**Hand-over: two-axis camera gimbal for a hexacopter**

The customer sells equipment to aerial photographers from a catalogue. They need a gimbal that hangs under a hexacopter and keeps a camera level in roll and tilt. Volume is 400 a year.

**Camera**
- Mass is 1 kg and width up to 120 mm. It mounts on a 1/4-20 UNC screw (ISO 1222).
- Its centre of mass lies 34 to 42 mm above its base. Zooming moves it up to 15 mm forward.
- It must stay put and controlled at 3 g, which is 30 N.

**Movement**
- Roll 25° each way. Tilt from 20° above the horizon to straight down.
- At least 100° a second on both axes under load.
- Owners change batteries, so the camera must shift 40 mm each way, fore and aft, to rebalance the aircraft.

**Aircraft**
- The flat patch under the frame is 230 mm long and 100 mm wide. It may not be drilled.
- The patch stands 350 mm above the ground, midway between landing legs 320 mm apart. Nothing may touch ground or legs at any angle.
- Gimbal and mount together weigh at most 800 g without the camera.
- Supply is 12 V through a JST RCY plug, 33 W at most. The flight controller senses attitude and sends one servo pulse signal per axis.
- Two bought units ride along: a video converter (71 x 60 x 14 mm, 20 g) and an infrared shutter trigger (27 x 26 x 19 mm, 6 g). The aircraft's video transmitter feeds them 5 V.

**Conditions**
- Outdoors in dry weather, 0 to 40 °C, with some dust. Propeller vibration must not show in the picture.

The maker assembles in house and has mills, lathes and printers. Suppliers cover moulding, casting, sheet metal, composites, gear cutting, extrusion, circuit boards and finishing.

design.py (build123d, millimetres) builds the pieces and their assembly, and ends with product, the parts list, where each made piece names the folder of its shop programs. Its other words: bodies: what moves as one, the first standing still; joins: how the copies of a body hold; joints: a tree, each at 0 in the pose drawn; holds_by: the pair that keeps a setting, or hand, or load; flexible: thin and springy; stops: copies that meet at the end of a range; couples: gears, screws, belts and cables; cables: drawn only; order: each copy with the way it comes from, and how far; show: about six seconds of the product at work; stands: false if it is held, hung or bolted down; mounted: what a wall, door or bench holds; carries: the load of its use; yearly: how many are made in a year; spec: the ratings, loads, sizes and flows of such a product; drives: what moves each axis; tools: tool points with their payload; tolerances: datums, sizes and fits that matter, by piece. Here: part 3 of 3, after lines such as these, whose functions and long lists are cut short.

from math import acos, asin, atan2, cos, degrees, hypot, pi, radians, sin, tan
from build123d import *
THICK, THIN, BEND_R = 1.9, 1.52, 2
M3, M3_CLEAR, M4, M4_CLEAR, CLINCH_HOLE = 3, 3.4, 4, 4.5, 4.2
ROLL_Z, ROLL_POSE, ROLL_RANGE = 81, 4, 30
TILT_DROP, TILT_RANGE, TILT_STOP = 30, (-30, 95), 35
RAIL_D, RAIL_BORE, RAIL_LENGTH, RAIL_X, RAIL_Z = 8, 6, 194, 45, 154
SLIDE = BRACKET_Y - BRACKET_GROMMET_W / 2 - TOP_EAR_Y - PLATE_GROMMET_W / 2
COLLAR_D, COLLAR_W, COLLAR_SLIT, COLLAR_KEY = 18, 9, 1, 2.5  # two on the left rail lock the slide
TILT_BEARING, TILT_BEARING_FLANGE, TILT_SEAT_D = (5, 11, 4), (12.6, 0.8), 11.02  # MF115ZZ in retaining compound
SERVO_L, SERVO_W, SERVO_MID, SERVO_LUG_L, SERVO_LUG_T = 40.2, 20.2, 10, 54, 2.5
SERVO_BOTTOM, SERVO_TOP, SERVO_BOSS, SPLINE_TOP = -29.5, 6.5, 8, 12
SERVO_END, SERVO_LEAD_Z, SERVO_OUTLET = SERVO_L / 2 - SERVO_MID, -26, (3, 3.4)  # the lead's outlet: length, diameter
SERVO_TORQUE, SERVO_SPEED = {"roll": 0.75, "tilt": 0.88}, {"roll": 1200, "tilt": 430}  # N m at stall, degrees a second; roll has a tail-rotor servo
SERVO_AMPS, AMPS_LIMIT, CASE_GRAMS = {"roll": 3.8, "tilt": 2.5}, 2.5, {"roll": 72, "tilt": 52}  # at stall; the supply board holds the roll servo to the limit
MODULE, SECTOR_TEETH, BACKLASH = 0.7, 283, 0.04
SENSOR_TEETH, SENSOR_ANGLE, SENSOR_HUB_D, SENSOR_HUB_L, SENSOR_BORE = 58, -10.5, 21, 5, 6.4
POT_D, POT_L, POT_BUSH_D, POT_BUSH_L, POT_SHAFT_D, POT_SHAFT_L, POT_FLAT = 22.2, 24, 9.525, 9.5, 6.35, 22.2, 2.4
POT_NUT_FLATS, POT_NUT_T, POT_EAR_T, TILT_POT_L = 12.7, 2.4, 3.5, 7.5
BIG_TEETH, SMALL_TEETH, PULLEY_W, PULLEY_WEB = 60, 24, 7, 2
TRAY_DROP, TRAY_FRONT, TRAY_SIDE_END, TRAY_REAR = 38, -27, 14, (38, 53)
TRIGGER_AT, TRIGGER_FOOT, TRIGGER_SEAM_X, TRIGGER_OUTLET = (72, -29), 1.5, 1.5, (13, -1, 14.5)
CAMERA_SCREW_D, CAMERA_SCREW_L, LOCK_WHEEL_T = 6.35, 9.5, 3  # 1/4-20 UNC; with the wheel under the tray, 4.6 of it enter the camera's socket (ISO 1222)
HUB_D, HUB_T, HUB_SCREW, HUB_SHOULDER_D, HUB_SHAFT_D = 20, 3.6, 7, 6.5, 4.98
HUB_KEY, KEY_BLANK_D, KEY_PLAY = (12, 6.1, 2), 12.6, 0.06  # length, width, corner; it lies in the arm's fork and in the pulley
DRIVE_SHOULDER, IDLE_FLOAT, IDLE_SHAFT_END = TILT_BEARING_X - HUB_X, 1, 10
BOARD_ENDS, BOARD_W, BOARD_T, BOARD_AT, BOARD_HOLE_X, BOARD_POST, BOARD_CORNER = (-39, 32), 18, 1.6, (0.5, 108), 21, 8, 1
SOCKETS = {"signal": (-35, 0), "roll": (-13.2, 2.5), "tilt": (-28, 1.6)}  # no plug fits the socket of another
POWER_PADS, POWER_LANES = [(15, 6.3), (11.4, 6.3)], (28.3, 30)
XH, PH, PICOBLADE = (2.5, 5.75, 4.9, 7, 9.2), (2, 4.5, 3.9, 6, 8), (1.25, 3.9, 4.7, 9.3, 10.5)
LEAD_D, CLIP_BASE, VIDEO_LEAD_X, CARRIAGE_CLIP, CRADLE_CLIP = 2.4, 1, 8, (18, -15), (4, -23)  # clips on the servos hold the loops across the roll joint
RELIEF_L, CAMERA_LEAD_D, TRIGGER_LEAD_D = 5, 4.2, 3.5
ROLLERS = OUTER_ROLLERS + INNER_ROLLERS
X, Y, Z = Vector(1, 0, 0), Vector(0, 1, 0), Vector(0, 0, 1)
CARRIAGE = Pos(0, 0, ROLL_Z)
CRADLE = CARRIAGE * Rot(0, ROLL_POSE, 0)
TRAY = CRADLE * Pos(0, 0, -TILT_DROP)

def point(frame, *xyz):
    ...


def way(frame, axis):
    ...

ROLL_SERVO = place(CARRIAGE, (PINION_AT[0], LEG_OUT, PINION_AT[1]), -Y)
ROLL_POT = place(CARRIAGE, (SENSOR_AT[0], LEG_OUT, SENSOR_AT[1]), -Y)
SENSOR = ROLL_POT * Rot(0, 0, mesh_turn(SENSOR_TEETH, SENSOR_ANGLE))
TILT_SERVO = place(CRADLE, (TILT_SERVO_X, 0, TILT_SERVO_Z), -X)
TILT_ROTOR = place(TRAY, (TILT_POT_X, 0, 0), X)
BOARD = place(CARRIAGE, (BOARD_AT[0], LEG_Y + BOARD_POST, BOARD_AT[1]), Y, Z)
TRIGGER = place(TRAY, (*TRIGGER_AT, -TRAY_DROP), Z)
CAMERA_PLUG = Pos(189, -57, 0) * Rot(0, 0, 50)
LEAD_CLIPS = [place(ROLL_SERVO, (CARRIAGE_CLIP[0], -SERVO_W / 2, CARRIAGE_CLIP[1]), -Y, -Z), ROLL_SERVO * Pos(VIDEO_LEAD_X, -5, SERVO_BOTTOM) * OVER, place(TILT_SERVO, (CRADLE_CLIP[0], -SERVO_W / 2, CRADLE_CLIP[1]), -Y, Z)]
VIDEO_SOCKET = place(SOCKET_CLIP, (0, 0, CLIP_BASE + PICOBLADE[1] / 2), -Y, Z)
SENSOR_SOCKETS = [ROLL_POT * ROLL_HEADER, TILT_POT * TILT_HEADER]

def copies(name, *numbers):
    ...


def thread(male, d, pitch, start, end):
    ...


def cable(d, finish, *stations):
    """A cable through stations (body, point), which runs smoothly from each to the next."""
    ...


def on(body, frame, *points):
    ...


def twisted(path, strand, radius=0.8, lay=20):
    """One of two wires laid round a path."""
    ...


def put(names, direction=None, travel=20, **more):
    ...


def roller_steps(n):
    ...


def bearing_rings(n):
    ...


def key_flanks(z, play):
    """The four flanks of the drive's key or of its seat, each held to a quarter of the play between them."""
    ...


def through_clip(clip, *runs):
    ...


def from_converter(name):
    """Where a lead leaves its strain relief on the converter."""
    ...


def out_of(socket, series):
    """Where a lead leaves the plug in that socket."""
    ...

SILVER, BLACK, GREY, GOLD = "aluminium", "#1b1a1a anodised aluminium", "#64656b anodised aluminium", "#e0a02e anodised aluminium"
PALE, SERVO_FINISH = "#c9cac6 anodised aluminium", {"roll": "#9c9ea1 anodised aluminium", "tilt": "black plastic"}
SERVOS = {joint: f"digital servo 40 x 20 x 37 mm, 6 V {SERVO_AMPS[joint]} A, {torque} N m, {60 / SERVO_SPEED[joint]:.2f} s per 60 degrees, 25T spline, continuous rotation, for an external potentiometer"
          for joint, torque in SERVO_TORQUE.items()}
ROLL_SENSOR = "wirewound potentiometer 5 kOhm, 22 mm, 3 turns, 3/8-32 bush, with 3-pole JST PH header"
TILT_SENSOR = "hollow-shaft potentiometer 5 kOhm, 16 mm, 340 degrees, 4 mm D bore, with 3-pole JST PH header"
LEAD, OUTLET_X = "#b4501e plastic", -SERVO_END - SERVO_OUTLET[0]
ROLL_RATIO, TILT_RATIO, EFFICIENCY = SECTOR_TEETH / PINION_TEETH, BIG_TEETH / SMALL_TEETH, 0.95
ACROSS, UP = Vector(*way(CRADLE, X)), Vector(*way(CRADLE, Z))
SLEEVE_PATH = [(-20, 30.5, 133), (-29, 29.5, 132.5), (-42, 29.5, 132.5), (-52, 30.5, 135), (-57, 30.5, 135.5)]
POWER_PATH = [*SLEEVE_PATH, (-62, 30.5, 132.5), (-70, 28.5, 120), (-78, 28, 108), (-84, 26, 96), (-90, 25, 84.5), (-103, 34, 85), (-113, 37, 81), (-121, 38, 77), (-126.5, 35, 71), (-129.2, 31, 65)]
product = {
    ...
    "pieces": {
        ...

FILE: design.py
        "Rail": {"bought": f"roll-wrapped carbon fibre tube {RAIL_D} x {RAIL_BORE} x {RAIL_LENGTH}", "material": "carbon fibre", "finish": "#2a2725 plastic", "grams": 6.7},
        "Rail collar": {"bought": f"clamp collar {RAIL_D} x {COLLAR_D} x {COLLAR_W}, aluminium, with M3 screw", "material": "aluminium", "finish": BLACK},
        "Plate grommet": {"bought": "rubber grommet 7.8 x 12 x 16.5, EPDM 50 Shore A, for a 1.5 mm panel", "material": "rubber", "finish": "#38383b rubber"},
        "Bracket grommet": {"bought": "rubber grommet 7.5 x 11 x 14.5, EPDM 50 Shore A, for a 2 mm panel", "material": "rubber", "finish": "#38383b rubber"},
        **{f"Roller bearing {part}": {"bought": "ball bearing MR85ZZ 5 x 8 x 2.5", "material": "steel", "finish": "steel"} for part in ("inner", "outer")},
        **{f"Tilt bearing {part}": {"bought": "flanged ball bearing MF115ZZ 5 x 11 x 4", "material": "steel", "finish": "steel", "grams": grams} for part, grams in (("inner", 0.4), ("outer", 1.2))},
        **{f"{joint.title()} servo case": {"bought": name, "finish": SERVO_FINISH[joint], "grams": CASE_GRAMS[joint]} for joint, name in SERVOS.items()},
        **{f"{joint.title()} servo output": {"bought": name, "material": "steel", "finish": "steel", "grams": 3, "threads": [thread(False, M3, 0.5, SPLINE_TOP, SPLINE_TOP - 8)]} for joint, name in SERVOS.items()},
        "Roll potentiometer": {"bought": ROLL_SENSOR, "finish": "#1f7fb8 plastic", "grams": 12, "threads": [thread(True, POT_BUSH_D, 0.794, 0, POT_BUSH_L)]},
        "Roll potentiometer shaft": {"bought": ROLL_SENSOR, "material": "steel", "finish": "steel", "grams": 6},
        "Potentiometer nut": {"bought": "panel nut 3/8-32", "material": "brass", "finish": "nickel", "threads": [thread(False, POT_BUSH_D, 0.794, 0, POT_NUT_T)]},
        "Toothed washer": {"bought": "internal tooth lock washer 3/8 inch, for panel controls", "material": "steel", "finish": "zinc steel"},
        "Tilt potentiometer": {"bought": TILT_SENSOR, "finish": "grey plastic", "grams": 2.5},
        "Tilt potentiometer rotor": {"bought": TILT_SENSOR, "finish": "white plastic", "grams": 0.3},
        "Belt": {"bought": "toothed belt HTD 228-3M-6, 3 mm pitch", "material": "rubber", "finish": "black rubber", "grams": 3.5},
        **{name: {"bought": part, "material": "PA6", "finish": "white plastic"} for name, part in {
            "Signal socket": "JST PH socket B4B-PH-K, 2 A", "Video socket": "Molex PicoBlade wire-to-wire socket 51047-0400, 1 A",
            "Roll socket": "JST XH socket B3B-XH-A, 3 A", "Roll plug": "JST XH plug XHP-3, 3 A", "Tilt socket": "JST XH socket B4B-XH-A, 3 A", "Tilt plug": "JST XH plug XHP-4, 3 A",
            "Sensor plug": "JST PH plug PHR-3, 2 A"}.items()},
        "Thermal pad": {"bought": "self-adhesive thermal gap pad 16 x 11 x 7, soft, 3 W/mK", "material": "silicone", "finish": "#8b8c90 rubber"},  # drawn squeezed by 13%
        "Lead clip": {"bought": "self-adhesive nylon cable clip 10 x 10, for 2.5 mm", "material": "PA6", "finish": "black plastic"},
        "Socket clip": {"bought": "self-adhesive nylon flat-cable clip, for 8.5 x 4 mm", "material": "PA6", "finish": "black plastic"},
        "Cable tie": {"bought": "nylon cable tie 3.6 mm", "material": "PA6", "finish": "#8b8c90 plastic", "flexible": True},
        "Power plug": {"bought": "JST RCY power plug, 12 V DC supply inlet, 2 poles, 3 A", "material": "PA6", "finish": "#f0221f plastic"},
        "Camera screw": {"bought": "camera screw 1/4-20 UNC x 3/8, coin slot", "material": "stainless steel", "finish": "stainless steel", "threads": [thread(True, CAMERA_SCREW_D, 1.27, 0, -CAMERA_SCREW_L)]},
        "Lock wheel": {"bought": "knurled lock nut 1/4-20 UNC", "material": "aluminium", "finish": BLACK, "threads": [thread(False, CAMERA_SCREW_D, 1.27, 0, LOCK_WHEEL_T)]},
        "Shutter trigger": {"bought": "infrared shutter trigger 5 V, self-adhesive", "material": "ABS", "finish": "#6f6f5e plastic", "grams": 6},
        "Video converter": {"bought": "HDMI to AV converter with shutter output, 5 V 0.3 A, self-adhesive", "material": "ABS", "finish": "#231a17 plastic", "grams": 20},
        "Camera plug": {"bought": "angled mini HDMI plug", "material": "PVC", "finish": "#3a2c22 plastic", "grams": 6},
    },
    "bodies": {
        "rails": [],
        "carriage": ["Top plate-1", "Front carriage plate-1", "Rear carriage plate-1", "Roll servo case-1", "Roll potentiometer-1", "Toothed washer-1", "Potentiometer nut-1", "Supply board-1", "Thermal pad-1", "Cable tie-1",
                     "Signal socket-1", "Roll socket-1", "Roll plug-1", "Tilt socket-1", "Tilt plug-1", "Sensor plug-1", "Video socket-1", "Socket clip-1",
                     "Power plug-1",  # hangs on its lead until it goes into the aircraft's socket
                     *copies("Plate grommet", 4), *copies("Rail collar", 2), *copies("Front top screw", 2), *copies("Rear top screw", 2), *copies("Clinch nut", 4),
                     *copies("Roller axle", 4), *copies("Roller bearing inner", 8), *copies("Axle washer", 8), *copies("Axle screw with thread lock", 8),
                     *copies("Roll servo screw", 4), *copies("Washer", 4), *copies("Nut strip", 2), *copies("Board post", 2), *copies("Board screw", 2), *copies("Lead clip", 2)],
        **{f"roller {n}": [f"Roller-{n}", *copies("Roller bearing outer", 2 * n - 1, 2 * n)] for n in range(1, 5)},
        "roll pinion": ["Roll servo output-1", "Roll pinion-1", "Pinion screw-1"],
        "roll sensor": ["Roll potentiometer shaft-1", "Sensor gear-1", "Set screw-1"],
        "cradle": ["Front cradle plate-1", "Rear cradle plate-1", "Roll sector-1", "Servo frame-1", "Tilt servo case-1", "Belt-1", "Tilt potentiometer-1", "Potentiometer screw-1", "Tip cover-1",
                   "Pivot block-1", "Block screw-1", "Stop screw-1", "Sensor plug-2", "Lead clip-3", "Video converter-1",
                   "Camera plug-1",  # hangs on the converter's lead until it goes into the camera
                   *copies("Standoff", 5), *copies("Spacer", 5), *copies("Standoff screw", 5), *copies("Sector screw", 5), *copies("Lap screw", 3), *copies("Frame screw", 4),
                   *copies("Lock nut", 2), *copies("Cover insert", 2), *copies("Tilt servo screw", 4), *copies("Washer", 5, 8), *copies("Tilt bearing outer", 3), *copies("Cover screw", 2)],
        "servo pulley": ["Tilt servo output-1", "Servo pulley-1", "Pulley flange-1", "Pulley screw-1"],
        "tray": ["Camera tray-1", "Tilt pulley-1", "Tilt potentiometer rotor-1", "Camera screw-1", "Lock wheel-1", "Shutter trigger-1", "Pivot hub-1", "Idle hub-1", "Shaft clip-1",
                 *copies("Tilt bearing inner", 3), *copies("Washer", 9, 10), *copies("Arm screw", 2), *copies("Hub screw", 2)],
    },
    "joins": [
        *[[f"Rail plug-{n}", f"Rail-{2 - n % 2}", "glue"] for n in range(1, 5)],
        *[[f"Bracket grommet-{n}", f"End bracket-{(n + 1) // 2}", "snap"] for n in range(1, 5)],
        *[[f"Bracket grommet-{n}", f"Rail-{2 - n % 2}", "press"] for n in range(1, 5)],
        *[[name, "Top plate-1", "snap"] for name in copies("Plate grommet", 4)],
        ["Rail collar-1", "Plate grommet-1", "glue"], ["Rail collar-2", "Plate grommet-3", "glue"],  # cyanoacrylate; their own screws clamp them on the rail
        *[[name, "Front carriage plate-1", "press"] for name in copies("Clinch nut", 2)],
        *[[name, "Rear carriage plate-1", "press"] for name in copies("Clinch nut", 3, 4) + copies("Board post", 2)],
        *[[f"Roller bearing outer-{n}", f"Roller-{(n + 1) // 2}", "press"] for n in range(1, 9)],
        *[[name, "Tip cover-1", "press"] for name in copies("Cover insert", 2)],  # melted in
        *[[f"{name} socket-1", "Supply board-1", "solder"] for name in ("Signal", "Roll", "Tilt")],
        *[[f"{name} plug-1", f"{name} socket-1", "press"] for name in ("Roll", "Tilt")],  # keyed plugs with a friction lock, pulled by hand
        ["Sensor plug-1", "Roll potentiometer-1", "press"], ["Sensor plug-2", "Tilt potentiometer-1", "press"],  # the same, in the potentiometers' headers
        ["Cable tie-1", "Supply board-1", "tie"], ["Shaft clip-1", "Pivot hub-1", "snap"], ["Video socket-1", "Socket clip-1", "clamp"],
        ["Thermal pad-1", "Rear carriage plate-1", "glue"], ["Shutter trigger-1", "Camera tray-1", "glue"],  # self-adhesive
        *[[name, "Roll servo case-1", "glue"] for name in (*copies("Lead clip", 2), "Socket clip-1")],  # acrylic foam tape
        *[[name, "Tilt servo case-1", "glue"] for name in ("Lead clip-3", "Video converter-1")],  # acrylic foam tape
        *[[name, "Front cradle plate-1", "glue"] for name in copies("Tilt bearing outer", 2)], ["Tilt bearing outer-3", "Pivot block-1", "glue"],  # retaining compound
    ],
    "joints": [
        {"name": "balance", "type": "slide", "on": "rails", "moves": "carriage", "at": point(CARRIAGE, RAIL_X, 0, RAIL_Z), "axis": [0, 1, 0], "range": [-SLIDE, SLIDE], "holds_by": ["Rail collar-1", "Rail-1"]},  # both collars grip alike; loosened, they slide along with the plate
        {"name": "roll", "type": "hinge", "on": "carriage", "moves": "cradle", "at": [0, 0, ROLL_Z], "axis": [0, 1, 0], "range": [-ROLL_RANGE - ROLL_POSE, ROLL_RANGE - ROLL_POSE]},
        {"name": "tilt", "type": "hinge", "on": "cradle", "moves": "tray", "at": point(TRAY, 0, 0, 0), "axis": list(ACROSS), "range": list(TILT_RANGE)},
        {"name": "roll pinion", "type": "hinge", "on": "carriage", "moves": "roll pinion", "at": point(ROLL_SERVO, 0, 0, 0), "axis": [0, 1, 0]},
        {"name": "roll sensor", "type": "hinge", "on": "carriage", "moves": "roll sensor", "at": point(ROLL_POT, 0, 0, 0), "axis": [0, 1, 0]},
        {"name": "servo pulley", "type": "hinge", "on": "cradle", "moves": "servo pulley", "at": point(TILT_SERVO, 0, 0, 0), "axis": list(ACROSS)},
        *[{"name": f"roller {n}", "type": "hinge", "on": "carriage", "moves": f"roller {n}", "at": point(CARRIAGE, x, 0, z), "axis": [0, 1, 0]} for n, (x, z) in enumerate(ROLLERS, 1)],
    ],
    "stops": [{"joint": "balance", "at": -SLIDE, "between": ["Plate grommet-1", "Bracket grommet-1"]}, {"joint": "balance", "at": SLIDE, "between": ["Plate grommet-3", "Bracket grommet-3"]}],
    # Roll and tilt end in the controller. Past that, shoulder and horn meet a roller, the hub's lug meets the stop screw, and the tray tilted down meets the rear cradle plate.
    "couples": [
        {"follows": "roll pinion", "drive": "roll", "ratio": -ROLL_RATIO, "between": ["Roll pinion-1", "Roll sector-1"]},  # hard anodised pinion, greased
        {"follows": "roll sensor", "drive": "roll", "ratio": -SECTOR_TEETH / SENSOR_TEETH, "between": ["Sensor gear-1", "Roll sector-1"]},
        {"follows": "servo pulley", "drive": "tilt", "between": ["Servo pulley-1", "Tilt pulley-1"], "belt": "Belt-1"},
        *[{"follows": f"roller {n}", "drive": "roll", "between": [f"Roller-{n}", "Front cradle plate-1"], "friction": True} for n in range(1, 5)],
    ],
    # Rated is a third of the servo's stall torque through the gearing, and peak is what the current limit leaves of that torque.
    "drives": [
        {"joint": joint, "by": [f"{joint.title()} servo case-1", f"{joint.title()} servo output-1"], "rated": round(SERVO_TORQUE[joint] * ratio * EFFICIENCY / 3, 1),
         "peak": round(SERVO_TORQUE[joint] * min(1, AMPS_LIMIT / SERVO_AMPS[joint]) * ratio * EFFICIENCY, 1), "speed": int(SERVO_SPEED[joint] / ratio), "brake": False}
        for joint, ratio in (("roll", ROLL_RATIO), ("tilt", TILT_RATIO))
    ],
    "tolerances": {"Pivot hub": {"general": "ISO 2768-mK", "datums": [[HUB_D / 2 - 1, 0, 0], [0, HUB_SHAFT_D / 2, DRIVE_SHOULDER + TILT_BEARING[2] / 2]], "features": key_flanks(-THICK - PULLEY_WEB / 2, 0)},
                   "Tilt pulley": {"general": "ISO 2768-mK", "datums": [[HUB_D / 2 - 1, 0, 0]], "features": key_flanks(PULLEY_WEB / 2, KEY_PLAY)}},
    "tools": [{"on": "Camera tray-1", "at": point(TRAY, 0, 0, -TRAY_DROP), "payload_kg": 1}],
    # Battery rail: 12 V, 3 A at most, from the aircraft through the red plug and the twisted pair to the board's 3 A fuse. Pulling the plug stops both drives.
    # Servo rail: 6 V, 5 A, from the board's step-down converter.
    # Signals: roll and tilt pulses, each with its ground, come from the flight controller into the signal socket, and pass a series resistor each.
    # Roll servo: 3.8 A at stall, held to 2.5 A by a limiter on the board, driver inside, three wires from the roll socket. Roll potentiometer: three wires from that driver, plugged into its header.
    # Tilt servo: 2.5 A at stall, driver inside, three wires from the tilt socket in a slack loop. Tilt potentiometer: three wires from that driver, plugged into its header.
    # Camera rail: 5 V, 0.4 A, from the aircraft's video transmitter into the video socket. Four wires go on in a second slack loop to the converter: 5 V, ground.
    # Video converter: 0.3 A. Shutter trigger: 0.05 A, two wires from the converter's shutter output, looped round the tilt axis.
    "cables": [
        *[cable(1.4, finish, *on("carriage", BOARD, (x, y, BOARD_T), (x + 0.5, y + 0.3, 5 + strand), (x + 5, y + 2.5 + strand, 8 + 2 * strand), (lane - 3.5, 11.5 + strand, 5.5 + strand),
                                 *[(lane, run, BOARD_T + 0.75) for run in (7, 1, -BOARD_W / 2)]), *on("carriage", CARRIAGE, *twisted(POWER_PATH, strand)))
          for strand, (finish, (x, y), lane) in enumerate(zip(("#e0262c plastic", "black plastic"), POWER_PADS, POWER_LANES))],
        cable(3.6, "#2b2b2d rubber", *on("carriage", CARRIAGE, *SLEEVE_PATH)),  # heat-shrink sleeve over the pair, to past the leg's edge
        cable(LEAD_D, LEAD, *on("carriage", Pos(), *out_of(BOARD * Pos(*SOCKETS["roll"], BOARD_T), XH)),
              *on("carriage", CARRIAGE, (1, 54, 94.5), (-5, 59.5, 99), (-6, 58, 106.5), (1, 53.5, 109.3)), *on("carriage", ROLL_SERVO, *[(OUTLET_X - run, 0, SERVO_LEAD_Z) for run in (2, 0)])),
        cable(2, "black plastic", *on("carriage", Pos(), *out_of(SENSOR_SOCKETS[0], PH)), *on("carriage", CARRIAGE, (-18, 66, 112.5), (-10, 65.5, 115), (-4, 57, 117.5), (2, 49, 116)),
              *on("carriage", ROLL_SERVO, *[(-SERVO_END - run, 6, -20) for run in (2, 0)])),

        cable(LEAD_D, LEAD, *on("carriage", Pos(), *out_of(BOARD * Pos(*SOCKETS["tilt"], BOARD_T), XH)), *on("carriage", CARRIAGE, (4.5, 53, 81), (12, 55, 85.5), (19, 49.5, 92), (25, 43.5, 96)),
              *on("carriage", Pos(), *through_clip(LEAD_CLIPS[0], -9, -6, 6, 10)), *on("carriage", CARRIAGE, (59, 45, 92), (63, 50, 78)),
              *on("cradle", CRADLE, (68, 58, 10), (80, 54, -12), (98, 38, -17), (110, 20, -9)), *on("cradle", Pos(), *through_clip(LEAD_CLIPS[2], -10, -6, 6, 10)),
              *on("cradle", TILT_SERVO, (-19, -14, -23.5), (-25.5, -7, -24.5), (-21, -0.5, -25.8), *[(OUTLET_X - run, 0, SERVO_LEAD_Z) for run in (2, 0)])),
        cable(2, "black plastic", *on("cradle", Pos(), *out_of(SENSOR_SOCKETS[1], PH)), *on("cradle", TILT_ROTOR, (-3, 5.5, 23), (-9, 4, 22)), *on("cradle", TILT_SERVO, *[(SERVO_MID + SERVO_L / 2 + run, 0, SERVO_LEAD_Z) for run in (2, 0)])),
        cable(LEAD_D, "black plastic", *on("carriage", VIDEO_SOCKET, (0, 0, 0)), *on("carriage", Pos(), *through_clip(LEAD_CLIPS[1], -3, 6, 10)), *on("carriage", CARRIAGE, (32, 63, 82)),
              *on("cradle", CRADLE, (62, 69, 4), (82, 64, -21), (108, 48, -24), (124, 28, -14)), *from_converter("video")[::-1]),
        cable(CAMERA_LEAD_D, "black rubber", *from_converter("camera"), *on("cradle", CRADLE, (120, -44, -49.5), (113, -53, -58)),
              *on("cradle", Pos(0, 0, 5), (107, -64, 5), (110, -78, 0), (117.5, -91, -2), (136, -97, -2), (159, -89, -2)), *on("cradle", CAMERA_PLUG, (-23, -1.5, 4.5), (-19, -1.5, 4.5))),
        cable(TRIGGER_LEAD_D, "black rubber", *on("tray", TRIGGER * Pos(*TRIGGER_OUTLET), (RELIEF_L, 0, 0), (RELIEF_L + 3, 0, 0.3)), *on("tray", TRAY, (101, -27.5, -22), (108, -20, -22)),
              *on("cradle", TRAY, (111, -6, -24), (114, 9, -23), (122, 13, -15)), *from_converter("trigger")[::-1]),
    ],
    # The screws of the outer axles, roll servo, sensor gear and servo frame, and the potentiometer nut, are drawn tight later, as play, mesh, zero and belt (25 N a side) are set
    "order": [
        put("Rear carriage plate-1"), put(copies("Clinch nut", 3, 4), -Z), put(copies("Board post", 2), -Y),
        put(["Roll potentiometer-1", "Roll potentiometer shaft-1"], Y, 30), put("Toothed washer-1", -Y, 30), put("Potentiometer nut-1", -Y, 30),
        put(["Roll servo case-1", "Roll servo output-1"], Y, 30), put(copies("Washer", 4), Y, 40), put(copies("Roll servo screw", 4), Y, 40), put(copies("Nut strip", 2), -Y),
        *roller_steps(1), *roller_steps(2),
        {"group": "cradle", "steps": [
            put("Front cradle plate-1"), put(bearing_rings(1), ACROSS), put(bearing_rings(2), -ACROSS),
            put("Pivot block-1", ACROSS), put("Block screw-1", -ACROSS), put(bearing_rings(3), ACROSS),
            put(copies("Standoff", 5), Y, 45), put(copies("Standoff screw", 5), -Y),
            put("Roll sector-1", Y), put(copies("Spacer", 5), Y), put("Rear cradle plate-1", Y), put(copies("Sector screw", 5), Y),
            put(copies("Lap screw", 2), ACROSS), put(copies("Lock nut", 2), -ACROSS), put(["Lap screw-3", "Stop screw-1"], -ACROSS),
            {"group": "tip cover", "steps": [put("Tip cover-1"), put(copies("Cover insert", 2), ACROSS)]}, put("@tip cover", -ACROSS, 25), put(copies("Cover screw", 2), ACROSS),
            put("Pivot hub-1", -ACROSS, 30), put("Shaft clip-1", -UP),
            {"group": "tilt drive", "steps": [put("Servo frame-1"), put(["Tilt servo case-1", "Tilt servo output-1"], -ACROSS, 40),
                                              put(copies("Washer", 5, 8), -ACROSS), put(copies("Tilt servo screw", 4), -ACROSS), put("Servo pulley-1", -ACROSS), put("Lead clip-3", Y)]},
            put("@tilt drive", ACROSS, 45), put(copies("Frame screw", 2), -Y), put(copies("Frame screw", 3, 4), Y)]},
        put("@cradle", path=[[0, 0, -2], [0, -60, 0]]),  # upside down, it rests on the outer rollers until the inner ones close it in
        *roller_steps(3), *roller_steps(4),
        put("Sensor gear-1", path=[[0, -14, 0], [0, 0, 50]]), put("Set screw-1", way(SENSOR, X)),
        put("Roll pinion-1", path=[[0, -7, 0], [0, 0, 50]]), put("Pinion screw-1", -Y),
        {"group": "front plate", "steps": [put("Front carriage plate-1"), put(copies("Clinch nut", 2), -Z)]},
        put("@front plate", -Y, 60), put(copies("Axle screw with thread lock", 8)[::2], -Y),
        put("Idle hub-1", ACROSS),
        {"group": "tray", "steps": [put("Camera tray-1"), put("Camera screw-1", -UP, 25), put("Lock wheel-1", UP, 25), put("Shutter trigger-1", UP)]},
        put("@tray", -UP, 50, aside={"Idle hub-1": list(-ACROSS * (IDLE_FLOAT - 0.1))}), put(copies("Washer", 9, 10), ACROSS), put(copies("Arm screw", 2), ACROSS),
        put("Tilt pulley-1", -ACROSS), put(copies("Hub screw", 2), -ACROSS),
        put("Belt-1", -ACROSS, 12), put("Pulley flange-1", -ACROSS, 12), put("Pulley screw-1", -ACROSS),
        put(["Tilt potentiometer-1", "Tilt potentiometer rotor-1"], ACROSS), put("Potentiometer screw-1", ACROSS), put("Sensor plug-2", ACROSS),
        put("Video converter-1", ACROSS), put("Camera plug-1", Z),
        {"group": "board", "steps": [put("Supply board-1"), put(["Signal socket-1", "Roll socket-1", "Tilt socket-1"], Y), put("Cable tie-1", in_place="tied")]},
        put("Thermal pad-1", Y), put("@board", Y, 30), put(copies("Board screw", 2), Y), put(["Roll plug-1", "Tilt plug-1", "Sensor plug-1"], Y),
        put("Lead clip-1", -Z, 8), put(["Lead clip-2", "Socket clip-1"], Y), put("Video socket-1", Z, 12), put("Power plug-1", -X),
        {"group": "top plate", "steps": [put("Top plate-1"), put(copies("Plate grommet", 2), -Y), put(copies("Plate grommet", 3, 4), Y)]},
        put("@top plate", Z), put(copies("Front top screw", 2) + copies("Rear top screw", 2), Z),
        put(copies("Rail collar", 2), Z),  # a bare rail lines them up while the glue sets
        *[step for n in (1, 2) for step in (
            {"group": f"rail {n}", "steps": [put(f"Rail-{n}"), put(f"Rail plug-{n}", -Y), put(f"Rail plug-{n + 2}", Y)]}, put(f"@rail {n}", -Y, 150))],
        *[step for n, out in ((1, -Y), (2, Y)) for step in (
            {"group": f"bracket {n}", "steps": [put(f"End bracket-{n}"), put(copies("Bracket grommet", 2 * n - 1, 2 * n), out)]},
            put(f"@bracket {n}", out, 30), put(f"Tie strip-{n}", out), put(copies("Tie screw", 2 * n - 1, 2 * n), out))],
    ],
    "show": [
        {"move": {"balance": 15}, "seconds": 0.6},
        {"move": {"balance": 0, "roll": -28, "tilt": 20}, "seconds": 1.2},
        {"move": {"roll": 20, "tilt": 45}, "seconds": 1.6},
        {"move": {"roll": -4, "tilt": 90}, "seconds": 1.2},
        {"move": {"roll": 0, "tilt": 0}, "seconds": 1.4},
    ],
    "carries": [{"on": ["Camera tray-1"], "newtons": 10}],
    "stands": False,
    "mounted": copies("End bracket", 2),  # their tabs are bonded under the aircraft's frame
    "spec": {"grams": 750, "volts": 12, "watts": 33, "loads": [{"on": "Camera tray-1", "newtons": 30, "way": [0, 0, -1], "at": point(TRAY, 0, 0, -TRAY_DROP)}]},  # the camera at 3 g
}
